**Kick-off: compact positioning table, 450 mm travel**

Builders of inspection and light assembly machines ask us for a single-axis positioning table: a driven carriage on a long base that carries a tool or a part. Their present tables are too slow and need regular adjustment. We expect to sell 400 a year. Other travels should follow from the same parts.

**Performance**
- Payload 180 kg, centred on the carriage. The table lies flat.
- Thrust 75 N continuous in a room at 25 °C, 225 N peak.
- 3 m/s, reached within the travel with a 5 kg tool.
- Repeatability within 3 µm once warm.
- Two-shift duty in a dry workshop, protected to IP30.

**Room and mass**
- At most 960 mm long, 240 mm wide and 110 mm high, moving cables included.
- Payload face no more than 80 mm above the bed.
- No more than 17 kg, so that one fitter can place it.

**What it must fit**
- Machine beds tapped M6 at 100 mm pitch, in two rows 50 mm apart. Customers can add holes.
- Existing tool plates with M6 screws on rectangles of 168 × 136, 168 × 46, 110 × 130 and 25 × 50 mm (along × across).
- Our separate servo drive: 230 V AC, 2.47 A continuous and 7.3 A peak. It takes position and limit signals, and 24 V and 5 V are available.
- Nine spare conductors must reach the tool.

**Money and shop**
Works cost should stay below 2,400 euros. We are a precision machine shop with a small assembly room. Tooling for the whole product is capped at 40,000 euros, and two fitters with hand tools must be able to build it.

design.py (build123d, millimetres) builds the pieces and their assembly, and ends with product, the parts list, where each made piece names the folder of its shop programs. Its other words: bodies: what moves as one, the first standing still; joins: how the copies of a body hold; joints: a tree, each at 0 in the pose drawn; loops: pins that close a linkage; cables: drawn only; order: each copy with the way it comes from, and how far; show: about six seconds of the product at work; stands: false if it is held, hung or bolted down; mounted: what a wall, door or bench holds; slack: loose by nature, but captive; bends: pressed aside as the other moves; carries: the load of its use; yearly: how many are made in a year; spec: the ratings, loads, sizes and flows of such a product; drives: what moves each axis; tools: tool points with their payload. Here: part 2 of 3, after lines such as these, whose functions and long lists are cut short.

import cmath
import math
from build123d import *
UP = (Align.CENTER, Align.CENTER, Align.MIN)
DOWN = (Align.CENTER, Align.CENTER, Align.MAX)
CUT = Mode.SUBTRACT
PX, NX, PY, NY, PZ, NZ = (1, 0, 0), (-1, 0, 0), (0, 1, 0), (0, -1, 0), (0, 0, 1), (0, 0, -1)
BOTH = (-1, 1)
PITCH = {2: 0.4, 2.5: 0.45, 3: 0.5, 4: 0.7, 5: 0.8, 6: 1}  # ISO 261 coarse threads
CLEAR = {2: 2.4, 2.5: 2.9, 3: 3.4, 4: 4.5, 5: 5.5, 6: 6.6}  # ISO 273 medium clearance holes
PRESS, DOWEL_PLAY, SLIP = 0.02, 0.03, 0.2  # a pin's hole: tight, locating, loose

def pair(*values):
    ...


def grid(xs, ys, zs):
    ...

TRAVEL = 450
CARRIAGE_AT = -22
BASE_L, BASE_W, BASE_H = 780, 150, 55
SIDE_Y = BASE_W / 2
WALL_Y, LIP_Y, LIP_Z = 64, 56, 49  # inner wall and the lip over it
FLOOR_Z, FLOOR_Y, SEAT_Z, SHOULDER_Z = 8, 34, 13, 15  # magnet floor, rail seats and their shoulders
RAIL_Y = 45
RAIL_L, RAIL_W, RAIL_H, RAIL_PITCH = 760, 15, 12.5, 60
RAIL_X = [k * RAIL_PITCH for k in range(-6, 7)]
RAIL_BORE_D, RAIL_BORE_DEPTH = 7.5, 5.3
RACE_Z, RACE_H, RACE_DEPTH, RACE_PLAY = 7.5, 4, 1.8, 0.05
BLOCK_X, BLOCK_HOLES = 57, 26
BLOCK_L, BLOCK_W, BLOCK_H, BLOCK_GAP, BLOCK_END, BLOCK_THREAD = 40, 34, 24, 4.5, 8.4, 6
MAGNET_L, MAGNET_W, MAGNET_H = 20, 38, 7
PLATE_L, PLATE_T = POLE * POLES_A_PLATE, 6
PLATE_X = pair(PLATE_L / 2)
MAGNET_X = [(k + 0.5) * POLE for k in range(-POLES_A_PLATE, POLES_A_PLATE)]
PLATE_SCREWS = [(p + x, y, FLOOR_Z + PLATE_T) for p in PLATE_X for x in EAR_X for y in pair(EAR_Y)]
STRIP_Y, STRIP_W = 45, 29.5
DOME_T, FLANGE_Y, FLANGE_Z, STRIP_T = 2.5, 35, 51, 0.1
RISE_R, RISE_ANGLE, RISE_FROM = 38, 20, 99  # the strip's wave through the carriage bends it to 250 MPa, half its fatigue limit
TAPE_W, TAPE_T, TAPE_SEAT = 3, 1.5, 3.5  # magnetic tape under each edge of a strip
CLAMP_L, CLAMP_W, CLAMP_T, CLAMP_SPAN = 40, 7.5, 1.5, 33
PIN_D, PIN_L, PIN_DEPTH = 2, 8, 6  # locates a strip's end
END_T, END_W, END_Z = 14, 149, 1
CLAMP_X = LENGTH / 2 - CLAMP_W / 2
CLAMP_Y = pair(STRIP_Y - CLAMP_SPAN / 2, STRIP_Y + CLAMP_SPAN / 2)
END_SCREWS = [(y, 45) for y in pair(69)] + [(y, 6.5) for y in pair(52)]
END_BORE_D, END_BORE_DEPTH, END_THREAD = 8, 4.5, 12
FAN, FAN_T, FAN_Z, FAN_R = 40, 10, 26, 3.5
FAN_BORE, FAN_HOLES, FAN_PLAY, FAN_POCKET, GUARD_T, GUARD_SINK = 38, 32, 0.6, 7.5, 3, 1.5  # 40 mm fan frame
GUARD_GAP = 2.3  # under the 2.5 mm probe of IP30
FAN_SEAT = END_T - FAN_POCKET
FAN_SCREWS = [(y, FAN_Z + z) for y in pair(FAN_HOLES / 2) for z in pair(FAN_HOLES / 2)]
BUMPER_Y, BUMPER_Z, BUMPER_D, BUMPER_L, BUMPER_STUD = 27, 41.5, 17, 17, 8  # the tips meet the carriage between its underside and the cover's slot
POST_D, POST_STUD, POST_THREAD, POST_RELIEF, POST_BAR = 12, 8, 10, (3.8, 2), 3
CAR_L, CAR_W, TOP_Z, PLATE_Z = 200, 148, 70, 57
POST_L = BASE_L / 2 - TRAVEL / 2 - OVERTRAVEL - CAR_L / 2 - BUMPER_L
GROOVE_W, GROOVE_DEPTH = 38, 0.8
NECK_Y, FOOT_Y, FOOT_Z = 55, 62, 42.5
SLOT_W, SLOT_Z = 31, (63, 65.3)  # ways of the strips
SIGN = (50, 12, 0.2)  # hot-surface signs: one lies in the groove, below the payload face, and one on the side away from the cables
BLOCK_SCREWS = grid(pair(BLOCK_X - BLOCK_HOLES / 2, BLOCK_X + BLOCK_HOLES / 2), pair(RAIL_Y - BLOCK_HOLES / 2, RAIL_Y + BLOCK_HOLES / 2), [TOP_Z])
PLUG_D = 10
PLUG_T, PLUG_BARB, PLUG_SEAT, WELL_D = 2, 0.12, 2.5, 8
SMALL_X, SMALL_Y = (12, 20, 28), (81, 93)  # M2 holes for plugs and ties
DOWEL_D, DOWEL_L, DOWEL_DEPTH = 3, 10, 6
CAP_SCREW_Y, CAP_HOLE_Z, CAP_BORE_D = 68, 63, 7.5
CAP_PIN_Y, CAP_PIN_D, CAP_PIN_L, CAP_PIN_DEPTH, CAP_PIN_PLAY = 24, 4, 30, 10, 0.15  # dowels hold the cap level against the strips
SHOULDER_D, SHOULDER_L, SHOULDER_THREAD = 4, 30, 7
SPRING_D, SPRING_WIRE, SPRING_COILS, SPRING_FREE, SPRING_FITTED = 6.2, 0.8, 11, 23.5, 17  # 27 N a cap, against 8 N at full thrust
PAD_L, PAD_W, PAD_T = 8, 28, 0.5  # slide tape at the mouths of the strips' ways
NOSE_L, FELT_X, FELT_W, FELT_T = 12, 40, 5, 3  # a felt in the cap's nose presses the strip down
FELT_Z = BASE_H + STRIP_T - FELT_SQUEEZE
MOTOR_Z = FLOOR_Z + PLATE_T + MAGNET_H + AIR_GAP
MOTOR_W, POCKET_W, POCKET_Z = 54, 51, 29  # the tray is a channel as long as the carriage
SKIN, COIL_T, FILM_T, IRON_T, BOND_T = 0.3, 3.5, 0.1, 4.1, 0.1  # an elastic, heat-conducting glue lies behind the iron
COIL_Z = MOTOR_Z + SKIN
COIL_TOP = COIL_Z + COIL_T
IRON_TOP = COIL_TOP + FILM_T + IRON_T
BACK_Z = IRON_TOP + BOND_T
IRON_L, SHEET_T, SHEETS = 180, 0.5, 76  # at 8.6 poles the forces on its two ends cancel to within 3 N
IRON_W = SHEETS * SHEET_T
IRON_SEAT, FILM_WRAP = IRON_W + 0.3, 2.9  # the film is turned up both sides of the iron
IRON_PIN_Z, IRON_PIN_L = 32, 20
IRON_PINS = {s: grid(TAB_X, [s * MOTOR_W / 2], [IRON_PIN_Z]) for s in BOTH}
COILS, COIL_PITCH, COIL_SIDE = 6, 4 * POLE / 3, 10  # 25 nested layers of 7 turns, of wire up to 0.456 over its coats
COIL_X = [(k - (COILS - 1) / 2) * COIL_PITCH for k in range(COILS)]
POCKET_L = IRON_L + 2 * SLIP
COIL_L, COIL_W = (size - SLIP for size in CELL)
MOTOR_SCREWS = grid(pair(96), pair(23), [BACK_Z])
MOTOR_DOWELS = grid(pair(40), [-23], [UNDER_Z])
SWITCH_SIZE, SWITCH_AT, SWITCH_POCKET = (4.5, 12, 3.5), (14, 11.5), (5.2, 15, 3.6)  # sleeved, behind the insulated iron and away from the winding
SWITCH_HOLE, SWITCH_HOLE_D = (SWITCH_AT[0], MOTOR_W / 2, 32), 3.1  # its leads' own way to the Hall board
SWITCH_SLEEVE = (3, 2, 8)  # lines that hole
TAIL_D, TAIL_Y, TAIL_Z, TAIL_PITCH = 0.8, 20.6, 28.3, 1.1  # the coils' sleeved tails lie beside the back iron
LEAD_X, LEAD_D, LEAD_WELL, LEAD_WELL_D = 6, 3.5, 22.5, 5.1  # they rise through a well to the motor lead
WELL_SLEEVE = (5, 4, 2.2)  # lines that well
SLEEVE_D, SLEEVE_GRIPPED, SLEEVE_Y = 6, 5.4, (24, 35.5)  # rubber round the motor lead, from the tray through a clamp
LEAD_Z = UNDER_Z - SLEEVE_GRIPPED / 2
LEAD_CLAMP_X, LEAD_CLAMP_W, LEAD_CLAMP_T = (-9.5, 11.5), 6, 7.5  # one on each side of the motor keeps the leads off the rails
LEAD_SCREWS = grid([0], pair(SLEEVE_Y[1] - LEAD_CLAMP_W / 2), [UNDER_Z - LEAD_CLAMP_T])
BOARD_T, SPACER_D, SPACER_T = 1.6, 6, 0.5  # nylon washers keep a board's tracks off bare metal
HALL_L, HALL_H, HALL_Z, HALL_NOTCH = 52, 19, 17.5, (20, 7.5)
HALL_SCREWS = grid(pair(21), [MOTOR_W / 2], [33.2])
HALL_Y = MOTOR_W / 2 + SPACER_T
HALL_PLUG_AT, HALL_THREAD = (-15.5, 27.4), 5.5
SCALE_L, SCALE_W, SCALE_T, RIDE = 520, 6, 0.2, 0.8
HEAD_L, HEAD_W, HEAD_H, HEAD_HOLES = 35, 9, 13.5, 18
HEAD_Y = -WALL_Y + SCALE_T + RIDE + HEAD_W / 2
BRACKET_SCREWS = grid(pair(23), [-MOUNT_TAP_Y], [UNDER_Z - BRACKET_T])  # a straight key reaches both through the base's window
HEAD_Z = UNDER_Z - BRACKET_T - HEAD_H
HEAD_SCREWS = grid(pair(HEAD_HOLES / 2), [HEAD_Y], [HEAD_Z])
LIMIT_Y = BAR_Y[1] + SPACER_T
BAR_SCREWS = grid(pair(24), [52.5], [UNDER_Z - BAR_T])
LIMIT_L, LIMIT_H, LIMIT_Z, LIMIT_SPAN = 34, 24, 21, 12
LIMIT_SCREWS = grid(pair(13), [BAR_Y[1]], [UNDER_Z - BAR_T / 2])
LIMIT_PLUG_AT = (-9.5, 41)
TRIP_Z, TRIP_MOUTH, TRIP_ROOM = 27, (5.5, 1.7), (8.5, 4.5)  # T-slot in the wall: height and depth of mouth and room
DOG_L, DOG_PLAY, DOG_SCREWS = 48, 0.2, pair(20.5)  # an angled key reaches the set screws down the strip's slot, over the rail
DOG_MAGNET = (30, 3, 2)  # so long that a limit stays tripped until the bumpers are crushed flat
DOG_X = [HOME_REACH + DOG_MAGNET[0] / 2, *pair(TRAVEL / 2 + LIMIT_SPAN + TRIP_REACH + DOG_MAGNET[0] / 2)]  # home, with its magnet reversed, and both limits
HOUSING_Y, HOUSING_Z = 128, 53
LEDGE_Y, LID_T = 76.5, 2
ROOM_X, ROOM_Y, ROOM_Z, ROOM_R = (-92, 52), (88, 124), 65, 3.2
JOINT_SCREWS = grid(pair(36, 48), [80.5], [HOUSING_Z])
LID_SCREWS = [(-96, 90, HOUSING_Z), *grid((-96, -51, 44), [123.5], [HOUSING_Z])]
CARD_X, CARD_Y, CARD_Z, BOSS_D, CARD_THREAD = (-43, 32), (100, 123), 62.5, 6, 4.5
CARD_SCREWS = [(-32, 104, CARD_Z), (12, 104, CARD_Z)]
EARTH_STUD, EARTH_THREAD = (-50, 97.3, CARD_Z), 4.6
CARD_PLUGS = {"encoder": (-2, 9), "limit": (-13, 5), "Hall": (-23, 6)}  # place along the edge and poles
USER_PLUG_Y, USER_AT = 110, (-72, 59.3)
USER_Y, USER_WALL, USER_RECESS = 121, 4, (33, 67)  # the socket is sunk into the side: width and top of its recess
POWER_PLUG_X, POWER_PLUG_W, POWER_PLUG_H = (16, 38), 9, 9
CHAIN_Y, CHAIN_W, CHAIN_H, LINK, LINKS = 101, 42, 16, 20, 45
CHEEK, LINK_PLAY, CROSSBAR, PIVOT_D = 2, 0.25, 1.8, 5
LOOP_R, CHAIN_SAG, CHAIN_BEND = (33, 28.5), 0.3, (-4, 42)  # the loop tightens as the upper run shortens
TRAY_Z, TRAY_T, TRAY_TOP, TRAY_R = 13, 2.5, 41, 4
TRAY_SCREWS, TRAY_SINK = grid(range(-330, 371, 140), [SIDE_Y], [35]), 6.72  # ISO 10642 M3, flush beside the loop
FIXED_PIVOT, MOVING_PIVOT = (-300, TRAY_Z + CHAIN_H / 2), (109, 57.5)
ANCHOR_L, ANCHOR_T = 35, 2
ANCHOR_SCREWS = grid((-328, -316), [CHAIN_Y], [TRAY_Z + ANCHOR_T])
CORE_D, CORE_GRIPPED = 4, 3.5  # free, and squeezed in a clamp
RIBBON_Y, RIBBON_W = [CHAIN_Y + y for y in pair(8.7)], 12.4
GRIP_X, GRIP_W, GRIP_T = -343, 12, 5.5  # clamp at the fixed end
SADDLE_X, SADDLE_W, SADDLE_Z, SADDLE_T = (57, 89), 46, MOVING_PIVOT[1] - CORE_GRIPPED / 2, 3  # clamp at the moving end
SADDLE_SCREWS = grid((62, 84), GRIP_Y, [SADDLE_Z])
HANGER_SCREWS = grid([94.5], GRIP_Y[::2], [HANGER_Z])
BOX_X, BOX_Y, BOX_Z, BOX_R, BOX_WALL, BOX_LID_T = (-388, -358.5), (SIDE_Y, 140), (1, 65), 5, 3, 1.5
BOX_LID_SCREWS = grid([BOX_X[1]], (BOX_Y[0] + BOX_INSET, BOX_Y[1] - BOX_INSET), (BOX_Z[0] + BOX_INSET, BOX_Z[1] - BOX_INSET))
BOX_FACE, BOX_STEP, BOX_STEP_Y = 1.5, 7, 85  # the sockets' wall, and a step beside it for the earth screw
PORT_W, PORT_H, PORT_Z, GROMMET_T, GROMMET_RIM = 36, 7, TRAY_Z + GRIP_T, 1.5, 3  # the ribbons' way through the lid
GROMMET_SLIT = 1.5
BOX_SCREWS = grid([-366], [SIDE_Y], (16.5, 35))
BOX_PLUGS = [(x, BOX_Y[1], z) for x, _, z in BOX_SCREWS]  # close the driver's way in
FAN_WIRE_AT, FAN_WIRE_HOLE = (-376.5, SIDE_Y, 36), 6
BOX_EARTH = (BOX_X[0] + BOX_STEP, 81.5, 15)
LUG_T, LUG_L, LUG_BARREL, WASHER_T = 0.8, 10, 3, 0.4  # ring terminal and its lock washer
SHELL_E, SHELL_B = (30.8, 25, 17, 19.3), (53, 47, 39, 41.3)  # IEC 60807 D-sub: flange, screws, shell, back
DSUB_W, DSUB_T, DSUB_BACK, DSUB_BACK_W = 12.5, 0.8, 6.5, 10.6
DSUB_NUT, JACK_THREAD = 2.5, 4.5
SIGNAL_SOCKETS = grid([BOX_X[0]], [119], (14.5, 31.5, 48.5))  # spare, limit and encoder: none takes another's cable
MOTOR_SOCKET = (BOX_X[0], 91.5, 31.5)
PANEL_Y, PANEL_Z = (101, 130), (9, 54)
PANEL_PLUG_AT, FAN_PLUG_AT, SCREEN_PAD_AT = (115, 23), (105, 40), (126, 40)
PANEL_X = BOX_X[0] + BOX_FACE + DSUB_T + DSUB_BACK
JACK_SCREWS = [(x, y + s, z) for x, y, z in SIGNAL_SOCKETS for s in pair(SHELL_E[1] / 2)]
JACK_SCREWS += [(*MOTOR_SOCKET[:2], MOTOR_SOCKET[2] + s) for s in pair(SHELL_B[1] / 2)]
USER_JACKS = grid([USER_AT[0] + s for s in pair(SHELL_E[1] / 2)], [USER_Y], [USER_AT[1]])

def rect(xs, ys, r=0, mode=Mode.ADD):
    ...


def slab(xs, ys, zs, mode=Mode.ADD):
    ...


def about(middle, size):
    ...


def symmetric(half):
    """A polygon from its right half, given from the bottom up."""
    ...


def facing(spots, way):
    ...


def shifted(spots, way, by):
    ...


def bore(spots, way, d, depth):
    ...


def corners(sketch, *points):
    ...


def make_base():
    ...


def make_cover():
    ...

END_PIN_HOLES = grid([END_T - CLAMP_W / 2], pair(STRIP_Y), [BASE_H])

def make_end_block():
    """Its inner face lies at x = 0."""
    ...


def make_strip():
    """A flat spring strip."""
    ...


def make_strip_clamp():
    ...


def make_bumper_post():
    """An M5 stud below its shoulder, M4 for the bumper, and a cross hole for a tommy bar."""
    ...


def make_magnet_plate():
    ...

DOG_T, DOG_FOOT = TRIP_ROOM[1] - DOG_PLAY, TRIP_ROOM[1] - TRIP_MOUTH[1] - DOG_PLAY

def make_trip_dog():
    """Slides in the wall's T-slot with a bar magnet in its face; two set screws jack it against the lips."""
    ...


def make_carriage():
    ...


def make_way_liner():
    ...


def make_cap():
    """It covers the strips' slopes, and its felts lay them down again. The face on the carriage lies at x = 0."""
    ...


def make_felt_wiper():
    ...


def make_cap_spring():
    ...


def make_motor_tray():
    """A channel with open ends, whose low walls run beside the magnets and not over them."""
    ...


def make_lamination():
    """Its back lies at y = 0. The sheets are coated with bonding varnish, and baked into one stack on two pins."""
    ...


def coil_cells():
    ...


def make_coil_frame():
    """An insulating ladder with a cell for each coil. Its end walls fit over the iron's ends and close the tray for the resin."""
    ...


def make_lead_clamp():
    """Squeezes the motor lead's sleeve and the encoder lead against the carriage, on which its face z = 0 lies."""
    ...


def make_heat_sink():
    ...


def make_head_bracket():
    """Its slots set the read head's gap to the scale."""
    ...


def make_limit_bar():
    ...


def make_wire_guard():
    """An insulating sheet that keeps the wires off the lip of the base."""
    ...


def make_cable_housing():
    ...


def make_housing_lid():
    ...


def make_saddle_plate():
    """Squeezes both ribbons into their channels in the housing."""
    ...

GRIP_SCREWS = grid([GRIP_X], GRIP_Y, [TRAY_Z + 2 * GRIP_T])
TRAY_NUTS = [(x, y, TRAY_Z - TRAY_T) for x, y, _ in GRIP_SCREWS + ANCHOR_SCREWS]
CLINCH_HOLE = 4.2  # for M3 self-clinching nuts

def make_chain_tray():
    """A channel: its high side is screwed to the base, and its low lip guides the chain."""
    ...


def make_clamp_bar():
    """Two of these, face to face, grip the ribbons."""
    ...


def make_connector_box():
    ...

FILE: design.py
def make_box_lid():
    """Its slot is open toward the base, so that it slides on and off sideways over the finished ribbons."""
    with BuildPart() as lid:
        with BuildSketch() as outline:
            rect(BOX_Y, BOX_Z, BOX_R)
            with Locations((CHAIN_Y - PORT_W / 2, PORT_Z)):
                SlotOverall(2 * PORT_W, PORT_H, mode=CUT)
            fillet(corners(outline, *[(BOX_Y[0], z) for z in about(PORT_Z, PORT_H)]), 1)
        extrude(amount=BOX_LID_T)
        bore([(y, z, 0) for _, y, z in BOX_LID_SCREWS], PZ, CLEAR[3], BOX_LID_T)
    return lid.part


def make_ribbon_grommet():
    """Stuck on the lid, it closes the slot round the ribbons and keeps them off its edge. They slip in edgewise through its slit."""
    start = BOX_Y[0] + SLIP - CHAIN_Y
    with BuildPart() as grommet:
        with BuildSketch():
            rect((start, PORT_W / 2 + GROMMET_RIM), about(0, PORT_H + 2 * GROMMET_RIM), 1)
            with Locations(*[(y - CHAIN_Y, 0) for y in RIBBON_Y]):
                SlotCenterToCenter(2 * CORE_D, CORE_D, mode=CUT)
            rect((start, RIBBON_Y[1] - CHAIN_Y), about(0, GROMMET_SLIT), mode=CUT)
        extrude(amount=GROMMET_T)
    return grommet.part


# Circuit boards, each with the plane on which it lies
HALL_PLANE = Plane((0, HALL_Y, HALL_Z), NX, PY)
LIMIT_PLANE = Plane((0, LIMIT_Y, LIMIT_Z), NX, PY)
CARD_PLANE = Plane((0, sum(CARD_Y) / 2, CARD_Z), PX, NZ)
PANEL_PLANE = Plane((PANEL_X, sum(PANEL_Y) / 2, sum(PANEL_Z) / 2), PY, PX)
BOARD_HOLE = 2.7


def on_board(plane, spots):
    return [(v.X, v.Y) for v in (plane.to_local_coords(Vector(p)) for p in spots)]


def make_hall_board():
    with BuildPart() as board:
        with BuildSketch():
            rect(about(0, HALL_L), (0, HALL_H))
            rect(about(0, HALL_NOTCH[0]), (HALL_NOTCH[1], 2 * HALL_H), 1, CUT)
            with Locations(*on_board(HALL_PLANE, HALL_SCREWS)):
                Circle(BOARD_HOLE / 2, mode=CUT)
        extrude(amount=BOARD_T)
    return board.part


def make_limit_board():
    with BuildPart() as board:
        with BuildSketch():
            rect(about(0, LIMIT_L), (0, LIMIT_H), 1)
            with Locations(*on_board(LIMIT_PLANE, LIMIT_SCREWS)):
                Circle(BOARD_HOLE / 2, mode=CUT)
        extrude(amount=BOARD_T)
    return board.part


def make_cartridge_board():
    with BuildPart() as board:
        with BuildSketch():
            rect(CARD_X, about(0, CARD_Y[1] - CARD_Y[0]), 3)
            with Locations(*on_board(CARD_PLANE, CARD_SCREWS)):
                Circle(BOARD_HOLE / 2, mode=CUT)
        extrude(amount=BOARD_T)
    return board.part


def make_panel_board():
    with BuildPart() as board:
        with BuildSketch():
            RectangleRounded(PANEL_Y[1] - PANEL_Y[0], PANEL_Z[1] - PANEL_Z[0], 1)
        extrude(amount=BOARD_T)
    return board.part


# Bought: guides
def rail_section(play=0):
    with BuildSketch() as section:
        w, lo, hi = RAIL_W / 2 + play, RACE_Z - RACE_H / 2, RACE_Z + RACE_H / 2
        symmetric([(w, 0), (w, lo), (w - RACE_DEPTH, lo + 1.2), (w - RACE_DEPTH, hi - 1.2 - play), (w, hi - play), (w, RAIL_H - 1), (w - 1, RAIL_H + play)])
    return section.sketch


def make_rail():
    with BuildPart() as rail:
        extrude(Plane.YZ * rail_section(), RAIL_L / 2, both=True)
        bore(grid(RAIL_X, [0], [RAIL_H]), NZ, CLEAR[4], RAIL_H)
        bore(grid(RAIL_X, [0], [RAIL_H]), NZ, RAIL_BORE_D, RAIL_BORE_DEPTH)
    return rail.part


BLOCK_TAPS = grid(pair(BLOCK_HOLES / 2), pair(BLOCK_HOLES / 2), [BLOCK_H])


def make_guide_block():
    """A steel body with a ball return cap and a wiper at each end."""
    with BuildPart() as block:
        slab(about(0, BLOCK_L), about(0, BLOCK_W), (BLOCK_GAP, BLOCK_H))
        for length, inset in ((BLOCK_L + 2 * BLOCK_END - 4, 0.5), (BLOCK_L + 2 * BLOCK_END, 1.2)):
            with BuildSketch(Plane.YZ):
                rect(about(0, BLOCK_W - 2 * inset), (BLOCK_GAP, BLOCK_H - inset), 1.5)
            extrude(amount=length / 2, both=True)
        extrude(Plane.YZ * rail_section(RACE_PLAY), BLOCK_L, both=True, mode=CUT)
        bore(BLOCK_TAPS, NZ, 4, BLOCK_THREAD)
    return block.part


# Bought: motor and sensors
def brick(length, width, height):
    with BuildPart() as piece:
        Box(length, width, height, align=UP)
    return piece.part


def disc(d, height, edge=0.0):
    with BuildPart() as piece:
        Cylinder(d / 2, height, align=UP)
        if edge:
            chamfer(piece.edges().filter_by(GeomType.CIRCLE), edge)
    return piece.part


def make_coil():
    with BuildPart() as coil:
        with BuildSketch():
            RectangleRounded(COIL_L, COIL_W, COIL_SIDE + 2)
            RectangleRounded(COIL_L - 2 * COIL_SIDE, COIL_W - 2 * COIL_SIDE, 2, mode=CUT)
        extrude(amount=COIL_T)
    return coil.part


def make_insulation_film():
    with BuildPart() as film:
        Box(IRON_L, IRON_W + 2 * FILM_T, FILM_T + FILM_WRAP, align=UP)
        slab(pair(IRON_L), about(0, IRON_W), (FILM_T, IRON_T), CUT)
    return film.part


def make_potting():
    with BuildPart() as potting:
        slab(about(0, POCKET_L), about(0, POCKET_W), (COIL_TOP, POCKET_Z))
        slab(about(0, POCKET_L), about(0, IRON_W + 2 * FILM_T), (COIL_TOP, POCKET_Z), CUT)
        extrude(coil_cells(), COIL_TOP - MOTOR_Z, dir=PZ)
        with Locations(*grid(COIL_X, [0], [COIL_Z])):
            add(make_coil(), mode=CUT)
        for s, coils in ((1, COIL_X[:3]), (-1, COIL_X)):  # resin fills these ways round the coils' tails, and the lead's well
            lanes = s * IRON_W / 2, s * (TAIL_Y + 3.7 * TAIL_PITCH)
            slab((COIL_X[0], max(coils[-1], LEAD_X + TAIL_D)), lanes, (TAIL_Z - TAIL_D, POCKET_Z), CUT)
            for x in coils:
                slab(about(x, 8), lanes, (COIL_TOP, POCKET_Z), CUT)
    return potting.part


def sleeve(outer, inner, length):
    with BuildPart() as piece:
        Cylinder(outer / 2, length, align=UP)
        Cylinder(inner / 2, length, align=UP, mode=CUT)
    return piece.part


def make_read_head():
    with BuildPart() as head:
        Box(HEAD_L, HEAD_W, HEAD_H, align=UP)
        chamfer(head.edges().filter_by(Axis.Z), 1)
        slab(about(0, 10), (-HEAD_W / 2, 0.3 - HEAD_W / 2), about(HEAD_H / 2, 6), CUT)
        bore(grid(pair(HEAD_HOLES / 2), [0], [0]), PZ, CLEAR[2.5], HEAD_H)
    return head.part


# Bought: bumpers and fan
def make_bumper():
    with BuildPart() as bumper:
        with BuildSketch(Plane.XZ):
            r = BUMPER_D / 2
            Polygon((0, -BUMPER_STUD), (2, -BUMPER_STUD), (2, 0), (r, 0), (r, 3), (r - 0.7, 3), (3.5, BUMPER_L - 1), (2.5, BUMPER_L), (0, BUMPER_L), align=None)
        revolve(axis=Axis.Z)
    return bumper.part


FAN_CORNERS = grid(pair(FAN_HOLES / 2), pair(FAN_HOLES / 2), [0])


def make_fan():
    with BuildPart() as fan:
        with BuildSketch():
            RectangleRounded(FAN, FAN, FAN_R)
            Circle(FAN_BORE / 2, mode=CUT)
        extrude(amount=FAN_T)
        Cylinder(10, FAN_T - 1, align=UP)
        Box(FAN, 3, 1.2, align=UP)
        Box(3, FAN, 1.2, align=UP)
        with Locations((0, 0, 5.5)), PolarLocations(13.5, 7):
            Box(9, 8, 0.8, rotation=(40, 0, 0))
        bore(FAN_CORNERS, PZ, CLEAR[3], FAN_T)
    return fan.part


def make_fan_guard():
    with BuildPart() as guard:
        with BuildSketch():
            RectangleRounded(FAN, FAN, FAN_R)
            for r in (18, 14.2, 10.4, 6.6):
                Circle(r, mode=CUT)
                Circle(r - GUARD_GAP)
            for angle in (0, 45, 90, 135):
                Rectangle(FAN_BORE, 1.5, rotation=angle)
        extrude(amount=GUARD_T)
        bore(FAN_CORNERS, PZ, CLEAR[3], GUARD_T)
        bore(shifted(FAN_CORNERS, PZ, GUARD_T), NZ, 6.2, GUARD_SINK)
    return guard.part


# Bought: energy chain. A link runs from its pins at x = 0 to its eyes at x = LINK, and bends toward +z.
EYE_R = CHAIN_H / 2
FREE_R = EYE_R + LINK_PLAY
OUTER_Y, INNER_Y = CHAIN_W / 2 - CHEEK, CHAIN_W / 2 - CHEEK - LINK_PLAY
CHANNEL_Y = INNER_Y - CHEEK


def cheeks(sketch, y0, y1):
    for s in BOTH:
        extrude(Plane.XZ.offset(-s * y0) * sketch, y1 - y0, dir=(0, s, 0))


def eyes(x):
    for s in BOTH:
        bore([(x, s * OUTER_Y, 0)], (0, s, 0), PIVOT_D + SLIP, CHEEK - 0.5)


def pins():
    for s in BOTH:
        with Locations(*facing([(0, s * INNER_Y, 0)], (0, s, 0))):
            Cylinder(PIVOT_D / 2, CHEEK - 0.5, align=UP)


def make_chain_link():
    with BuildSketch() as outer:
        with Locations((LINK, 0)):
            Circle(EYE_R)
        rect((6.5, LINK), pair(EYE_R))
        rect((3, LINK), (-EYE_R, 0))
        Circle(FREE_R, mode=CUT)
    with BuildSketch() as inner:
        Circle(EYE_R)
        rect((0, LINK - FREE_R), pair(EYE_R))
    with BuildPart() as link:
        cheeks(outer.sketch, OUTER_Y, CHAIN_W / 2)
        cheeks(inner.sketch, CHANNEL_Y, INNER_Y)
        for s in BOTH:
            slab((FREE_R, LINK - FREE_R), (s * INNER_Y, s * OUTER_Y), pair(EYE_R))
        slab((1, LINK - FREE_R), pair(CHANNEL_Y), (EYE_R - CROSSBAR, EYE_R))
        slab((0.5, LINK - FREE_R), pair(CHANNEL_Y), (-EYE_R, CROSSBAR - EYE_R))
        slab((LINK - FREE_R, LINK - 0.5), pair(CHANNEL_Y - 0.5), (-EYE_R, CROSSBAR - EYE_R))
        slab((4.5, 15.5), pair(12), (-EYE_R, 0.8 - EYE_R), CUT)
        slab((4.5, 6.5), pair(12), (-EYE_R, CROSSBAR - EYE_R), CUT)
        eyes(LINK)
        pins()
    return link.part


def make_chain_anchor():
    """The fixed end bracket, with its eyes at the origin."""
    with BuildSketch() as cheek:
        Circle(EYE_R)
        Polygon((0, -EYE_R), (0, EYE_R), (-20, EYE_R), (-ANCHOR_L, 0), (-ANCHOR_L, -EYE_R), align=None)
    with BuildPart() as anchor:
        cheeks(cheek.sketch, OUTER_Y, CHAIN_W / 2)
        slab((-ANCHOR_L, -FREE_R), pair(OUTER_Y), (-EYE_R, ANCHOR_T - EYE_R))
        bore([(x - FIXED_PIVOT[0], 0, -EYE_R) for x, _, _ in ANCHOR_SCREWS], PZ, CLEAR[3], ANCHOR_T)
        eyes(0)
    return anchor.part


def make_chain_hanger():
    """The moving end bracket, with its pins at the origin."""
    reach = MOVING_PIVOT[0] - SADDLE_X[1] - 0.3
    with BuildSketch() as cheek:
        Circle(EYE_R)
        Polygon((0, EYE_R), (-10, EYE_R), (-10, 0), (0, -EYE_R), align=None)
    with BuildPart() as hanger:
        with BuildSketch(Plane.XY.offset(EYE_R)):
            rect((-reach, -FREE_R - 0.5), about(0, CHAIN_W), ROOM_R)
            rect((-FREE_R - 1, -3.5), pair(INNER_Y))
            rect((-7.5, -5.5), pair(12), mode=CUT)
        extrude(amount=-ANCHOR_T)
        cheeks(cheek.sketch, CHANNEL_Y, INNER_Y)
        bore([(x - MOVING_PIVOT[0], y - CHAIN_Y, EYE_R) for x, y, _ in HANGER_SCREWS], NZ, CLEAR[3], ANCHOR_T)
        pins()
    return hanger.part


def chain_pivots(carriage):
    """The pivots, as (x, z), with the carriage at that place: along the tray, round the loop, and down to the hanger."""
    start, end = complex(*FIXED_PIVOT), complex(*MOVING_PIVOT) + carriage
    r = LOOP_R[0] + (LOOP_R[1] - LOOP_R[0]) * max(0, carriage / (TRAVEL / 2))

    def lay(loop_x):
        centre = complex(loop_x, start.imag + r)
        sag = complex((loop_x + end.real) / 2, end.imag + CHAIN_SAG * (centre.imag + r - end.imag))
        wrap = cmath.phase(sag - centre) % math.tau - math.acos(r / abs(sag - centre)) + math.pi / 2
        loop = [centre + cmath.rect(r, wrap * k / 120 - math.pi / 2) for k in range(121)]
        upper = [loop[-1] * (1 - t) ** 2 + 2 * sag * t * (1 - t) + end * t * t for t in (k / 30 for k in range(1, 31))]
        way, pivots = [start, *loop, *upper, end - LINK * LINKS], [start]
        for p, q in zip(way, way[1:]):
            while abs(q - pivots[-1]) >= LINK and len(pivots) <= LINKS:
                heading = (q - p) / abs(q - p)
                off = (pivots[-1] - p) / heading
                pivots.append(p + heading * (off.real + math.sqrt(LINK ** 2 - off.imag ** 2)))
        return pivots

    near, far = end.real + 2 * r, end.real + TRAVEL
    while far - near > 1e-4:
        middle = (near + far) / 2
        near, far = (near, middle) if lay(middle)[-1].real > end.real else (middle, far)
    return [(p.real, p.imag) for p in lay(near)]


def chain_headings(carriage):
    pivots = chain_pivots(carriage)
    return [(math.degrees(math.atan2(b[1] - a[1], b[0] - a[0])) + 90) % 360 - 90 for a, b in zip(pivots, pivots[1:])]


def chain_bends(carriage):
    headings = chain_headings(carriage)
    return [b - a for a, b in zip([0] + headings, headings)]


# Bought: connectors and fasteners
def dsub(shell, contacts, nuts=False, female=False):
    """Its flange lies on z = 0 and its shell points up; contacts: (x, y, diameter)."""
    flange, screws, mouth, back = shell
    with BuildSketch() as inner:
        Trapezoid(mouth + 1, 8.3, 80)
        fillet(inner.vertices(), 2.2)
        for x, y, d in contacts:
            with Locations((x, y)):
                Circle(d / 2, mode=CUT)
    with BuildSketch() as outer:
        Trapezoid(mouth + 2, 9.2, 80)
        fillet(outer.vertices(), 2.6)
    with BuildPart() as socket:
        with BuildSketch():
            RectangleRounded(flange, DSUB_W, 1)
        extrude(amount=DSUB_T)
        extrude(Plane.XY.offset(DSUB_T) * (inner if female else outer).sketch, 6, dir=PZ)
        if not female:
            extrude(Plane.XY.offset(DSUB_T) * inner.sketch, 6, dir=PZ, mode=CUT)
        with BuildSketch():
            RectangleRounded(back, DSUB_BACK_W, 2)
        extrude(amount=-DSUB_BACK)
        if nuts:
            with Locations(*grid(pair(screws / 2), [0], [0])):
                Cylinder(2.4, DSUB_NUT, align=DOWN)
        bore(grid(pair(screws / 2), [0], [DSUB_T]), NZ, 3 if nuts else 3.1, DSUB_T + DSUB_NUT)
    return socket.part


NINE_PINS = [(2.77 * (k - 2), -1.42, 1) for k in range(5)] + [(2.77 * (k - 1.5), 1.42, 1) for k in range(4)]
FIFTEEN_PINS = [(2.29 * (k - 2.25 + 0.5 * (row == 0)), 1.98 * row, 1) for k in range(5) for row in (-1, 0, 1)]
MIXED_PINS = [(x, 0, 3.6) for x in (-15, 8.1, 15)] + [(2.77 * k - 9.5 + 1.4 * row, 2.84 * row - 1.42, 1) for k in range(5) for row in (0, 1)]


def wire_plug(width, depth, height):
    """A keyed header with its plug in it, standing on z = 0."""
    with BuildPart() as plug:
        Box(width, depth, height, align=UP)
        slab(about(0, width / 3), (depth / 2 - 0.4, depth / 2), (height / 2, height), CUT)
    return plug.part


def make_power_plug():
    with BuildPart() as plug:
        slab(POWER_PLUG_X, about(SMALL_Y[1], POWER_PLUG_W), (ROOM_Z - POWER_PLUG_H, ROOM_Z))
        slab(about(32, 0.6), about(SMALL_Y[1], POWER_PLUG_W), (ROOM_Z - POWER_PLUG_H, ROOM_Z - POWER_PLUG_H + 0.6), CUT)
        bore(grid(SMALL_X[1:], SMALL_Y[1:], [ROOM_Z]), NZ, CLEAR[2], POWER_PLUG_H)
    return plug.part


def make_earth_lug():
    with BuildPart() as lug:
        Cylinder(3, LUG_T, align=UP)
        slab((0, LUG_L / 2 + 1), pair(1.2), (0, LUG_T))
        with Locations(*facing([(LUG_L, 0, LUG_BARREL / 2 + 0.1)], NX)):
            Cylinder(LUG_BARREL / 2, LUG_L / 2, align=UP)
        bore([(0, 0, 0)], PZ, 3.2, LUG_T)
    return lug.part


def make_lock_washer():
    with BuildPart() as washer:
        with BuildSketch():
            Circle(3)
            Circle(1.6, mode=CUT)
            with PolarLocations(3, 9):
                Rectangle(1.4, 0.7, mode=CUT)
        extrude(amount=WASHER_T)
    return washer.part


def make_spacer():
    with BuildPart() as spacer:
        Cylinder(SPACER_D / 2, SPACER_T, align=UP)
        Cylinder(BOARD_HOLE / 2, SPACER_T, align=UP, mode=CUT)
    return spacer.part


def make_hole_plug():
    """It goes in from its face at z = 0, and a barbed ring holds it."""
    r = PLUG_D / 2
    with BuildPart() as plug:
        with BuildSketch(Plane.XZ):
            Polygon((0, 0), (r - 0.3, 0), (r + PLUG_BARB, 0.9), (r - 0.05, 1), (r - 0.05, PLUG_T), (0, PLUG_T), align=None)
        revolve(axis=Axis.Z)
    return plug.part


def make_wire_bush():
    with BuildPart() as bush:
        Cylinder(FAN_WIRE_HOLE / 2 + 1, 1, align=UP)
        Cylinder(FAN_WIRE_HOLE / 2 + 0.15, BOX_WALL, align=DOWN)
        Cylinder(FAN_WIRE_HOLE / 2 - SLIP, BOX_WALL + SIDE_Y - WALL_Y, align=DOWN)
        Cylinder(FAN_WIRE_HOLE / 2 - 1, SIDE_Y, mode=CUT)
    return bush.part


def screw(m, length, head, key):
    """A screw whose head, given as (r, z) from its rim to its crown, bears on z = 0."""
    tip = 0.12 * m
    with BuildPart() as piece:
        with BuildSketch(Plane.XZ):
            Polygon((0, -length), (m / 2 - tip, -length), (m / 2, tip - length), (m / 2, 0), *head, (0, head[-1][1]), align=None)
        revolve(axis=Axis.Z)
        with BuildSketch(Plane.XY.offset(head[-1][1])):
            RegularPolygon(key / 2, 6, major_radius=False)
        extrude(amount=-0.55 * min(head[-1][1], m), mode=CUT)
    return piece.part


def cap_screw(m, length):
    d, key = {2: (3.8, 1.5), 2.5: (4.5, 2), 3: (5.5, 2.5), 4: (7, 3)}[m]
    return screw(m, length, [(d / 2, 0), (d / 2, 0.9 * m), (0.45 * d, m)], key)


def button_screw(m, length):
    d, h, key = {2.5: (4.7, 1.5, 1.5), 3: (5.7, 1.65, 2), 4: (7.6, 2.2, 2.5)}[m]
    with BuildPart() as piece:
        with BuildSketch(Plane.XZ):
            with BuildLine():
                Polyline((0.22 * d, h), (0, h), (0, -length), (0.38 * m, -length), (m / 2, 0.12 * m - length), (m / 2, 0), (d / 2, 0), (d / 2, 0.15 * h))
                RadiusArc((0.22 * d, h), (d / 2, 0.15 * h), 0.55 * d)
            make_face()
        revolve(axis=Axis.Z)
        with BuildSketch(Plane.XY.offset(h)):
            RegularPolygon(key / 2, 6, major_radius=False)
        extrude(amount=-0.6 * h, mode=CUT)
    return piece.part


def make_tray_screw():
    """Countersunk, with its top at z = 0."""
    r = TRAY_SINK / 2
    with BuildPart() as piece:
        with BuildSketch(Plane.XZ):
            Polygon((0, -8), (1.2, -8), (1.5, -7.7), (1.5, 1.5 - r), (r, 0), (0, 0), align=None)
        revolve(axis=Axis.Z)
        with BuildSketch():
            RegularPolygon(1, 6, major_radius=False)
        extrude(amount=-1.2, mode=CUT)
    return piece.part


def make_shoulder_screw():
    return screw(3, SHOULDER_THREAD, [(SHOULDER_D / 2, 0), (SHOULDER_D / 2, SHOULDER_L), (3.5, SHOULDER_L), (3.5, SHOULDER_L + 3)], 2)


def make_set_screw():
    with BuildPart() as piece:
        Cylinder(1.5, 4, align=DOWN)
        chamfer(piece.edges().sort_by(Axis.Z)[0], 0.35)
        with BuildSketch():
            RegularPolygon(0.75, 6, major_radius=False)
        extrude(amount=-1.5, mode=CUT)
    return piece.part


def make_jack_screw(height):
    with BuildPart() as jack:
        with BuildSketch():
            RegularPolygon(2.35, 6, major_radius=False, rotation=30)
        extrude(amount=height)
        Cylinder(1.5, JACK_THREAD, align=DOWN)
        bore([(0, 0, height)], NZ, 2.8, height - 1)
    return jack.part


def make_clinch_nut():
    with BuildPart() as nut:
        Cylinder(3.15, 1.5, align=UP)
        Cylinder(CLINCH_HOLE / 2, 0.9, align=DOWN)
        bore([(0, 0, 1.5)], NZ, 3, 3)
    return nut.part


CAR = Pos(CARRIAGE_AT, 0, 0)
ENDS = [Pos(-BASE_L / 2, 0, 0) * Rot(0, 0, 180), Pos(BASE_L / 2, 0, 0)]
CAPS = [CAR * Pos(-CAR_L / 2, 0, 0) * Rot(0, 0, 180), CAR * Pos(CAR_L / 2, 0, 0)]
DOGS = [Plane((x, WALL_Y + DOG_T, TRIP_Z), PX, NY).location for x in DOG_X]
PIVOTS, HEADINGS, BENDS = chain_pivots(CARRIAGE_AT), chain_headings(CARRIAGE_AT), chain_bends(CARRIAGE_AT)
LINK_PLACES = [Pos(x, CHAIN_Y, z) * Rot(0, -heading, 0) for (x, z), heading in zip(PIVOTS, HEADINGS)]
CARD_FACE, PANEL_FACE = CARD_Z - BOARD_T, PANEL_X + BOARD_T
SH_DEPTH, SH_HEIGHT = 3, 5  # JST SH header with its plug; it is its poles + 2 mm wide
RIBBON_PLUG_X, RIBBON_PLUG_L, RIBBON_PLUG_H, PANEL_PLUG_H = 26, 8, 5, 7

def set_at(piece, spots, way, *frames):
    """Copies of a piece at the spots, with their z along way, in each frame."""
    return [frame * place * piece for frame in frames or [Location()] for place in facing(spots, way)]


def laid_at(piece, spots, *frames):
    return [frame * Pos(p) * piece for frame in frames or [Location()] for p in spots]


if __name__ == "__main__":
    tape, pad, plug, dowel = brick(BASE_L, TAPE_W, TAPE_T), brick(PAD_L, PAD_W, PAD_T), make_hole_plug(), disc(DOWEL_D, DOWEL_L, 0.3)
    end_block, cap, guard, clamp_bar, trip_dog = make_end_block(), make_cap(), make_fan_guard(), make_clamp_bar(), make_trip_dog()
    link, lamination, spacer, earth_lug = make_chain_link(), make_lamination(), make_spacer(), make_earth_lug()
    behind_face = Pos(BOX_FACE + DSUB_T, 0, 0)
    spare_port, limit_port, encoder_port = (behind_face * Plane(p, PY, NX).location for p in SIGNAL_SOCKETS)
    assembly = Compound(children=[
        Location() * make_base(),  # Base-1
        *laid_at(make_rail(), grid([0], pair(RAIL_Y), [SEAT_Z])),  # Rail
        *laid_at(cap_screw(4, 16), grid(RAIL_X, pair(RAIL_Y), [SEAT_Z + RAIL_H - RAIL_BORE_DEPTH])),  # Rail screw
        *laid_at(make_magnet_plate(), grid(PLATE_X, [0], [FLOOR_Z])),  # Magnet plate
        *laid_at(brick(MAGNET_L, MAGNET_W, MAGNET_H), grid(MAGNET_X, [0], [FLOOR_Z + PLATE_T])),  # Magnet
        *laid_at(cap_screw(3, 12), PLATE_SCREWS),  # Plate screw
        Pos(0, SCALE_T / 2 - WALL_Y, HEAD_Z + (HEAD_H - SCALE_W) / 2) * brick(SCALE_L, SCALE_T, SCALE_W),  # Scale-1
        Pos(0, 0.3 - WALL_Y, HEAD_Z + (HEAD_H + SCALE_W) / 2 + 0.3) * brick(15, 0.6, 3.5),  # Index mark-1
        *[place * trip_dog for place in DOGS],  # Trip dog
        *laid_at(brick(*DOG_MAGNET), [(0, 0, DOG_T - DOG_MAGNET[2])], *DOGS),  # Trip magnet
        *laid_at(make_set_screw(), grid(DOG_SCREWS, [0], [4 - DOG_PLAY]), *DOGS),  # Set screw
        *[place * end_block for place in ENDS],  # End block
        *set_at(cap_screw(4, 20), [(END_T - END_BORE_DEPTH, y, z) for y, z in END_SCREWS], PX, *ENDS),  # End screw
        *set_at(make_bumper_post(), grid([0], pair(BUMPER_Y), [BUMPER_Z]), NX, *ENDS),  # Bumper post
        *set_at(make_bumper(), grid([-POST_L], pair(BUMPER_Y), [BUMPER_Z]), NX, *ENDS),  # Bumper
        *set_at(make_fan(), [(FAN_SEAT, 0, FAN_Z)], PX, ENDS[0]),  # Fan-1
        *set_at(guard, [(FAN_SEAT + FAN_T, 0, FAN_Z)], PX, ENDS[0]),  # Fan guard-1
        *set_at(guard, [(FAN_SEAT, 0, FAN_Z)], PX, ENDS[1]),  # Fan guard-2
        *set_at(button_screw(3, 16), [(FAN_SEAT + FAN_T + GUARD_T - GUARD_SINK, y, z) for y, z in FAN_SCREWS], PX, ENDS[0]),  # Fan screw
        *set_at(button_screw(3, 6), [(FAN_SEAT + GUARD_T - GUARD_SINK, y, z) for y, z in FAN_SCREWS], PX, ENDS[1]),  # Guard screw
        *laid_at(disc(PIN_D, PIN_L, 0.2), shifted(END_PIN_HOLES, NZ, PIN_DEPTH), *ENDS),  # Strip pin
        Location() * make_cover(),  # Cover-1
        *laid_at(tape, grid([0], pair(LIP_Y + TAPE_SEAT / 2), [BASE_H - TAPE_T])),  # Magnetic tape
        *laid_at(tape, grid([0], pair(FLANGE_Y - TAPE_SEAT / 2), [BASE_H - TAPE_T])),  # Magnetic tape
        *laid_at(make_strip(), grid([0], pair(STRIP_Y), [0])),  # Seal strip
        *laid_at(make_strip_clamp(), grid(pair(CLAMP_X), pair(STRIP_Y), [BASE_H + STRIP_T])),  # Strip clamp
        *laid_at(button_screw(3, 10), grid(pair(CLAMP_X), CLAMP_Y, [BASE_H + STRIP_T + CLAMP_T])),  # Clamp screw

        CAR * make_carriage(),  # Carriage-1
        *laid_at(make_guide_block(), grid(pair(BLOCK_X), pair(RAIL_Y), [SEAT_Z]), CAR),  # Guide block
        *laid_at(cap_screw(4, 10), shifted(BLOCK_SCREWS, NZ, TOP_Z - FOOT_Z), CAR),  # Block screw
        *laid_at(plug, shifted(BLOCK_SCREWS, NZ, PLUG_SEAT), CAR),  # Hole plug
        CAR * Pos(0, 0, TOP_Z - GROOVE_DEPTH) * brick(*SIGN),  # Warning sign-1
        CAR * Plane((0, -CAR_W / 2, (PLATE_Z + TOP_Z) / 2), PX, NY).location * brick(*SIGN),  # Warning sign-2
        *laid_at(pad, grid(pair(RISE_FROM + 1 - PAD_L / 2), pair(STRIP_Y), [SLOT_Z[0]]), CAR),  # Wear pad
        *laid_at(make_way_liner(), grid([0], pair(STRIP_Y), [SLOT_Z[1]]), CAR),  # Way liner
        *laid_at(make_felt_wiper(), grid([FELT_X], pair(STRIP_Y), [FELT_Z]), *CAPS),  # Felt wiper
        *[place * cap for place in CAPS],  # Cap
        *set_at(disc(CAP_PIN_D, CAP_PIN_L, 0.4), grid([-CAP_PIN_DEPTH], pair(CAP_PIN_Y), [CAP_HOLE_Z]), PX, *CAPS),  # Cap dowel
        *set_at(make_cap_spring(), grid([SHOULDER_L - SPRING_FITTED], pair(CAP_SCREW_Y), [CAP_HOLE_Z]), PX, *CAPS),  # Cap spring
        *set_at(make_shoulder_screw(), grid([0], pair(CAP_SCREW_Y), [CAP_HOLE_Z]), PX, *CAPS),  # Shoulder screw
        CAR * make_motor_tray(),  # Motor tray-1
        *[CAR * Plane((0, IRON_W / 2 - k * SHEET_T, IRON_TOP), PX, NY).location * lamination for k in range(SHEETS)],  # Lamination
        *[pin for s in BOTH for pin in set_at(disc(PIN_D, IRON_PIN_L, 0.2), IRON_PINS[s], (0, -s, 0), CAR)],  # Iron pin
        CAR * Pos(0, 0, COIL_TOP) * make_insulation_film(),  # Insulation film-1
        CAR * make_coil_frame(),  # Coil frame-1
        *laid_at(make_coil(), grid(COIL_X, [0], [COIL_Z]), CAR),  # Coil
        CAR * Pos(*SWITCH_AT, BACK_Z + SWITCH_POCKET[2] - SWITCH_SIZE[2]) * brick(*SWITCH_SIZE),  # Thermal switch-1
        *set_at(sleeve(*SWITCH_SLEEVE), [SWITCH_HOLE], NY, CAR),  # Switch sleeve-1
        CAR * Pos(LEAD_X, LEAD_WELL, POCKET_Z) * sleeve(*WELL_SLEEVE),  # Well sleeve-1
        *set_at(sleeve(SLEEVE_D, LEAD_D, SLEEVE_Y[1] - SLEEVE_Y[0]), [(LEAD_X, SLEEVE_Y[0], LEAD_Z)], PY, CAR),  # Lead sleeve-1
        CAR * make_potting(),  # Potting-1
        CAR * make_heat_sink(),  # Heat sink-1
        *laid_at(dowel, shifted(MOTOR_DOWELS, NZ, DOWEL_L / 2 - 0.5), CAR),  # Motor dowel
        *set_at(cap_screw(4, 14), MOTOR_SCREWS, NZ, CAR),  # Motor screw
        CAR * HALL_PLANE.location * make_hall_board(),  # Hall board-1
        CAR * Plane((HALL_PLUG_AT[0], HALL_Y + BOARD_T, HALL_PLUG_AT[1]), PX, PY).location * wire_plug(8, SH_DEPTH, SH_HEIGHT),  # Hall plug-1
        *set_at(spacer, HALL_SCREWS + LIMIT_SCREWS, PY, CAR),  # Board spacer
        *set_at(button_screw(2.5, 6), shifted(HALL_SCREWS, PY, SPACER_T + BOARD_T), PY, CAR),  # Hall screw
        CAR * make_head_bracket(),  # Head bracket-1
        CAR * Pos(0, HEAD_Y, HEAD_Z) * make_read_head(),  # Read head-1
        *set_at(cap_screw(2.5, 18), HEAD_SCREWS, NZ, CAR),  # Head screw
        *set_at(cap_screw(3, 10), BRACKET_SCREWS, NZ, CAR),  # Bracket screw
        *laid_at(make_lead_clamp(), shifted(LEAD_SCREWS, PZ, LEAD_CLAMP_T), CAR),  # Lead clamp
        *set_at(button_screw(3, 14), LEAD_SCREWS, NZ, CAR),  # Lead clamp screw
        CAR * make_limit_bar(),  # Limit bar-1
        *set_at(button_screw(3, 14), BAR_SCREWS, NZ, CAR),  # Bar screw
        CAR * LIMIT_PLANE.location * make_limit_board(),  # Limit board-1
        CAR * Plane((LIMIT_PLUG_AT[0], LIMIT_Y, LIMIT_PLUG_AT[1]), PX, NY).location * wire_plug(7, SH_DEPTH, SH_HEIGHT),  # Limit plug-1
        *set_at(button_screw(2.5, 6), shifted(LIMIT_SCREWS, PY, SPACER_T + BOARD_T), PY, CAR),  # Limit screw

        CAR * Pos(0, 0, PLATE_Z) * make_wire_guard(),  # Wire guard-1
        CAR * make_cable_housing(),  # Cable housing-1
        *set_at(button_screw(4, 12), JOINT_SCREWS, NZ, CAR),  # Housing screw
        CAR * CARD_PLANE.location * make_cartridge_board(),  # Cartridge board-1
        *set_at(button_screw(2.5, 5), shifted(CARD_SCREWS, NZ, BOARD_T), NZ, CAR),  # Board screw
        CAR * Plane((CARD_PLUGS["encoder"][0], CARD_Y[0] + 3, CARD_FACE), PX, NZ).location * wire_plug(11, SH_HEIGHT, SH_DEPTH),  # Encoder socket-1
        CAR * Plane((CARD_PLUGS["limit"][0], CARD_Y[0] + 3, CARD_FACE), PX, NZ).location * wire_plug(7, SH_HEIGHT, SH_DEPTH),  # Limit socket-1
        CAR * Plane((CARD_PLUGS["Hall"][0], CARD_Y[0] + 3, CARD_FACE), PX, NZ).location * wire_plug(8, SH_HEIGHT, SH_DEPTH),  # Hall socket-1
        CAR * Plane((CARD_X[0] + 3, USER_PLUG_Y, CARD_FACE), NY, NZ).location * wire_plug(12, SH_HEIGHT, SH_DEPTH),  # Spare socket-1
        CAR * Plane((RIBBON_PLUG_X, sum(CARD_Y) / 2, CARD_FACE), PY, NZ).location * wire_plug(20, RIBBON_PLUG_L, RIBBON_PLUG_H),  # Cartridge plug-1
        CAR * make_power_plug(),  # Power plug-1
        *set_at(cap_screw(2, 12), grid(SMALL_X[1:], SMALL_Y[1:], [ROOM_Z - POWER_PLUG_H]), NZ, CAR),  # Plug screw
        CAR * Plane(EARTH_STUD, PX, NZ).location * Pos(0, 0, WASHER_T) * earth_lug,  # Earth lug-1
        *set_at(make_lock_washer(), [EARTH_STUD], NZ, CAR),  # Lock washer-1
        *set_at(button_screw(3, 5), shifted([EARTH_STUD], NZ, LUG_T + WASHER_T), NZ, CAR),  # Earth screw-1
        CAR * Plane((USER_AT[0], USER_Y, USER_AT[1]), PX, PY).location * dsub(SHELL_E, NINE_PINS, female=True),  # User socket-1
        *set_at(make_jack_screw(5), shifted(USER_JACKS, PY, DSUB_T), PY, CAR),  # User jack screw
        CAR * Pos(0, 0, HOUSING_Z - LID_T) * make_housing_lid(),  # Housing lid-1
        *set_at(button_screw(3, 8), shifted(LID_SCREWS, NZ, LID_T), NZ, CAR),  # Lid screw
        CAR * Pos(0, 0, SADDLE_Z - SADDLE_T) * make_saddle_plate(),  # Saddle plate-1
        *set_at(button_screw(3, 16), shifted(SADDLE_SCREWS, NZ, SADDLE_T), NZ, CAR),  # Saddle screw
        CAR * Pos(MOVING_PIVOT[0], CHAIN_Y, MOVING_PIVOT[1]) * make_chain_hanger(),  # Chain hanger-1
        *set_at(button_screw(3, 6), shifted(HANGER_SCREWS, NZ, ANCHOR_T), NZ, CAR),  # Hanger screw

        *[place * link for place in LINK_PLACES],  # Chain link
        Pos(FIXED_PIVOT[0], CHAIN_Y, FIXED_PIVOT[1]) * make_chain_anchor(),  # Chain anchor-1
        *laid_at(button_screw(3, 8), ANCHOR_SCREWS),  # Anchor screw
        Location() * make_chain_tray(),  # Chain tray-1
        *set_at(make_clinch_nut(), TRAY_NUTS, NZ),  # Clinch nut
        *set_at(make_tray_screw(), shifted(TRAY_SCREWS, PY, TRAY_T), PY),  # Tray screw
        *[Pos(GRIP_X, CHAIN_Y, TRAY_Z + GRIP_T) * Rot(0, turn, 0) * clamp_bar for turn in (0, 180)],  # Clamp bar
        *laid_at(button_screw(3, 16), GRIP_SCREWS),  # Grip screw
        Location() * make_connector_box(),  # Connector box-1
        *set_at(cap_screw(4, 8), shifted(BOX_SCREWS, PY, BOX_WALL), PY),  # Box screw
        *set_at(plug, shifted(BOX_PLUGS, NY, PLUG_T), PY),  # Box plug
        *set_at(make_wire_bush(), shifted([FAN_WIRE_AT], PY, BOX_WALL), PY),  # Wire bush-1
        Plane(BOX_EARTH, PZ, PX).location * Pos(0, 0, WASHER_T) * earth_lug,  # Earth lug-2
        *set_at(make_lock_washer(), [BOX_EARTH], PX),  # Lock washer-2
        *set_at(button_screw(3, 5), shifted([BOX_EARTH], PX, LUG_T + WASHER_T), PX),  # Earth screw-2
        spare_port * dsub(SHELL_E, NINE_PINS, nuts=True, female=True),  # Spare port-1
        limit_port * dsub(SHELL_E, NINE_PINS, nuts=True),  # Signal socket-1
        encoder_port * dsub(SHELL_E, FIFTEEN_PINS, nuts=True),  # Encoder port-1
        behind_face * Plane(MOTOR_SOCKET, NZ, NX).location * dsub(SHELL_B, MIXED_PINS, nuts=True),  # Motor socket-1
        *set_at(make_jack_screw(4), JACK_SCREWS, NX),  # Jack screw
        PANEL_PLANE.location * make_panel_board(),  # Panel board-1
        Plane((PANEL_FACE, *PANEL_PLUG_AT), PY, PX).location * wire_plug(26, 6.5, PANEL_PLUG_H),  # Panel plug-1
        Plane((PANEL_FACE, *FAN_PLUG_AT), PZ, PX).location * wire_plug(4, SH_HEIGHT, SH_DEPTH),  # Fan plug-1
        Plane((BOX_X[1] + BOX_LID_T, CHAIN_Y, PORT_Z), PY, PX).location * make_ribbon_grommet(),  # Ribbon grommet-1
        Plane.YZ.offset(BOX_X[1]).location * make_box_lid(),  # Box lid-1
        *set_at(button_screw(3, 8), shifted(BOX_LID_SCREWS, PX, BOX_LID_T), PX),  # Box lid screw
    ])


def copies(name, count, first=1):
    return [f"{name}-{k}" for k in range(first, first + count)]


def made(name, material, finish, **more):
    return {name: {"folder": name.lower().replace(" ", "_"), "material": material, "finish": finish, **more}}


def bought(name, what, material, finish, grams, **more):
    return {name: {"bought": what, "material": material, "finish": finish, "grams": grams, **more}}


def standard(what, *names, **more):
    return {name: {"bought": what, **more} for name in names}


def thread(male, m, start, end):
    return {"male": male, "d": m, "pitch": PITCH[m], "from": start, "to": end}


def flange_nuts(shell):
    return [thread(False, 3, (x, 0, DSUB_T), (x, 0, -DSUB_NUT)) for x in pair(shell[1] / 2)]


def put(what, way, travel, **more):
    return {"put": [what] if isinstance(what, str) else what, "from": way, "travel": travel, **more}


def in_place(what, how):
    return {"put": [what], "in_place": how}


EXTRUDED, MACHINED, FORMED = "aluminium 6063-T6", "aluminium 6061-T6", "aluminium 5052-H32"
BRIGHT, BLACK = "anodised aluminium", "black anodised"
GUIDE, CHAIN = "linear guide size 15, rail 760 with two narrow preloaded blocks", "energy chain 42 x 16, pitch 20, with end brackets"
# All screws but the earth screws and the dogs' set screws go in with removable threadlocker.
PIECES = {
    **made("Base", EXTRUDED, BRIGHT), **made("Cover", EXTRUDED, BRIGHT), **made("Carriage", EXTRUDED, BRIGHT), **made("Heat sink", EXTRUDED, "aluminium"),
    **made("End block", MACHINED, BLACK), **made("Connector box", MACHINED, BLACK), **made("Cable housing", MACHINED, BRIGHT),
    **made("Motor tray", MACHINED, "aluminium"), **made("Head bracket", MACHINED, "aluminium"), **made("Limit bar", MACHINED, "aluminium"),
    **made("Clamp bar", MACHINED, "aluminium"), **made("Lead clamp", MACHINED, "aluminium"), **made("Trip dog", MACHINED, "aluminium"),
    **made("Bumper post", MACHINED, "aluminium",
           threads=[thread(True, 5, (0, 0, -POST_RELIEF[1]), (0, 0, -POST_STUD)), thread(False, 4, (0, 0, POST_L), (0, 0, POST_L - POST_THREAD))]),
    **made("Chain tray", FORMED, "aluminium"), **made("Housing lid", FORMED, "aluminium"),
    **made("Box lid", FORMED, "aluminium"), **made("Saddle plate", FORMED, "aluminium"),
    **made("Cap", "acetal (POM)", "#202124 plastic"), **made("Way liner", "acetal (POM)", "#202124 plastic"), **made("Felt wiper", "felt", "black felt"),
    **made("Coil frame", "phenolic laminate", "#202124 plastic"),
    **made("Ribbon grommet", "rubber NBR", "black rubber"), **made("Cap spring", "stainless steel 304", "stainless steel"),
    **made("Seal strip", "stainless spring steel 301", "polished stainless steel", flexible=True),  # rolled hard, bright and magnetic
    **made("Strip clamp", "mild steel S235", "blackened steel"), **made("Wire guard", "PC V0", "black plastic"),
    **made("Magnet plate", "mild steel S235", "nickel"), **made("Lamination", "electrical steel M400-50A", "steel"),
    **made("Hall board", "FR4", "green"), **made("Limit board", "FR4", "green"),
    **made("Cartridge board", "FR4", "green"), **made("Panel board", "FR4", "green"),
    **bought("Rail", GUIDE, "bearing steel 100Cr6", "steel", 950),
    **bought("Guide block", GUIDE, "bearing steel 100Cr6", "steel", 150, threads=[thread(False, 4, p, (*p[:2], BLOCK_H - BLOCK_THREAD)) for p in BLOCK_TAPS]),
    **bought("Magnet", "NdFeB magnet N42H 20 x 38 x 7, epoxy coated", "NdFeB", "#1d1b24 paint", 40),
    **bought("Coil", "self-bonded motor coil, 0.4 mm copper, 175 turns, 7.3 A peak", "copper", "copper", 19),
    **bought("Insulation film", "self-adhesive polyimide insulating tape 44 x 0.1", "polyimide", "#c8781e plastic", 1),
    **bought("Potting", "thermally conductive epoxy potting resin", "epoxy", "black plastic", 30),
    **bought("Thermal switch", "thermal cut-out 80 C, normally closed, in an insulating sleeve", "PBT-GF30", "white plastic", 1),
    **bought("Switch sleeve", "silicone cable sleeve 3 x 2", "silicone", "black rubber", 0.05),
    **bought("Well sleeve", "silicone cable sleeve 5 x 4", "silicone", "black rubber", 0.02),
    **bought("Lead sleeve", "silicone cable sleeve 6 x 3.5", "silicone", "black rubber", 0.3),
    **bought("Scale", "self-adhesive steel tape scale, 20 um pitch", "steel", "gold", 5),
    **bought("Index mark", "self-adhesive index mark for tape scale", "steel", "black plastic", 0.2),
    **bought("Read head", "optical linear encoder read head 5 V, 1 um, RS-422", "zinc", "dark grey paint", 11),
    **bought("Trip magnet", "NdFeB bar magnet 30 x 3 x 2", "NdFeB", "nickel", 1.4),
    **bought("Magnetic tape", "self-adhesive flexible magnet strip 3 x 1.5", "ferrite in PVC", "#2a2522 plastic", 13),
    **bought("Wear pad", "self-adhesive MoS2-filled nylon wear tape 8 x 0.5", "PA6", "dark grey plastic", 0.1),
    **bought("Hole plug", "barbed hole cap 10 x 2", "acetal (POM)", "#b9bab6 plastic", 0.2),
    **bought("Warning sign", "self-adhesive hot-surface sign ISO 7010 W017, 50 x 12", "polyimide", "#f5c400 plastic", 0.2),
    **bought("Box plug", "barbed hole cap 10 x 2, black", "acetal (POM)", "black plastic", 0.2),
    **bought("Bumper", "conical rubber buffer 17 x 17 with M4 stud", "rubber", "black rubber", 6, threads=[thread(True, 4, (0, 0, 0), (0, 0, -BUMPER_STUD))]),
    **bought("Fan", "fan 40 x 40 x 10, 24 V 1.2 W, AWG 28 leads 0.8 across", "PBT-GF30", "black plastic", 15),
    **bought("Fan guard", "finger guard 40 x 40", "PA6", "black plastic", 3),
    **bought("Chain link", CHAIN, "PA6-GF30", "#1b1b1b plastic", 3.5),
    **bought("Chain anchor", CHAIN, "PA6-GF30", "#1b1b1b plastic", 5), **bought("Chain hanger", CHAIN, "PA6-GF30", "#1b1b1b plastic", 3),
    **bought("Signal socket", "D-sub connector DE-9 male, straight board pins, M3 flange nuts", "steel", "nickel", 7, threads=flange_nuts(SHELL_E)),
    **bought("Spare port", "D-sub connector DE-9 female, straight board pins, M3 flange nuts", "steel", "nickel", 7, threads=flange_nuts(SHELL_E)),
    **bought("Encoder port", "D-sub connector DE-15 high density, male, straight board pins, M3 flange nuts", "steel", "nickel", 7, threads=flange_nuts(SHELL_E)),
    **bought("User socket", "D-sub connector DE-9 female, solder cups", "steel", "nickel", 7),
    **bought("Motor socket", "D-sub connector DB-13W3, 10 A 400 V power contacts, M3 flange nuts", "steel", "nickel", 18, threads=flange_nuts(SHELL_B)),
    **bought("Power plug", "keyed 4-pole plug and socket, 8.5 A 600 V", "PA6", "black plastic", 4),
    **bought("Earth lug", "crimp ring terminal M3, 1 mm2", "copper", "tin", 0.4),
    **bought("Lock washer", "toothed lock washer DIN 6798 A3.2", "steel", "zinc steel", 0.05),
    **bought("Wire bush", "rubber sleeve grommet 6 x 14", "rubber", "black rubber", 0.3),
    **bought("Cartridge plug", "keyed board connector 2 x 15, 1.27 mm, with plug", "PA6", "black plastic", 2),
    **bought("Panel plug", "keyed board connector 2 x 12, 2 mm, with plug", "PA6", "black plastic", 2),
    **{name: {"bought": f"JST SH connector, {kind}, with plug", "material": "PA6", "finish": "#efe9d8 plastic", "grams": 0.3} for name, kind in (
        ("Hall plug", "6 poles upright"), ("Limit plug", "5 poles upright"), ("Fan plug", "2 poles"),
        ("Encoder socket", "9 poles"), ("Limit socket", "5 poles"), ("Hall socket", "6 poles"), ("Spare socket", "10 poles"))},
    **bought("Shoulder screw", "socket shoulder screw 4 x 30, M3", "steel", "blackened steel", 4,
             threads=[thread(True, 3, (0, 0, 0), (0, 0, -SHOULDER_THREAD))]),
    **{name: {"bought": "D-sub jack screw M3", "material": "brass", "finish": "nickel", "grams": 0.8,
              "threads": [thread(True, 3, (0, 0, 0), (0, 0, -JACK_THREAD))]} for name in ("Jack screw", "User jack screw")},
    **standard("ISO4762 M4x20", "End screw", finish="blackened steel"), **standard("ISO4762 M4x16", "Rail screw", finish="blackened steel"),
    **standard("ISO4762 M4x14", "Motor screw"), **standard("ISO7380 M4x12", "Housing screw"),
    **standard("ISO4762 M4x10", "Block screw"), **standard("ISO4762 M4x8", "Box screw"),
    **standard("ISO4762 M3x12", "Plate screw"), **standard("ISO7380 M3x14", "Bar screw", "Lead clamp screw"), **standard("ISO4762 M3x10", "Bracket screw"),
    **standard("ISO4762 M2.5x18", "Head screw"), **standard("ISO4762 M2x12", "Plug screw"),
    **standard("ISO10642 M3x8", "Tray screw"), **standard("ISO7380 M3x16", "Saddle screw", "Grip screw", finish="zinc steel"),
    **standard("ISO7380 M3x8", "Lid screw"),
    **standard("ISO7380 M3x16", "Fan screw", finish="blackened steel"), **standard("ISO7380 M3x10", "Clamp screw", finish="blackened steel"),
    **standard("ISO7380 M3x8", "Box lid screw", "Anchor screw", finish="blackened steel"),
    **standard("ISO7380 M3x6", "Guard screw", "Hanger screw", finish="blackened steel"),
    **standard("ISO7380 M3x5", "Earth screw"), **standard("ISO7380 M2.5x6", "Hall screw", "Limit screw"), **standard("ISO7380 M2.5x5", "Board screw"),
    **standard("NYLON M2.5", "Board spacer"), **standard("ISO4026 M3x4", "Set screw"), **standard("CLINCH M3", "Clinch nut"),
    **standard("ISO2338 2x8", "Strip pin"), **standard("ISO2338 2x20", "Iron pin"),
    **standard("ISO2338 3x10", "Motor dowel"), **standard("ISO2338 4x30", "Cap dowel"),
}

LAMINATIONS, MAGNETS, CHAIN_LINKS = copies("Lamination", SHEETS), copies("Magnet", len(MAGNET_X)), copies("Chain link", LINKS)
CARD_SOCKETS = ["Encoder socket-1", "Limit socket-1", "Hall socket-1", "Spare socket-1", "Cartridge plug-1"]
PANEL_PORTS = ["Spare port-1", "Signal socket-1", "Encoder port-1"]
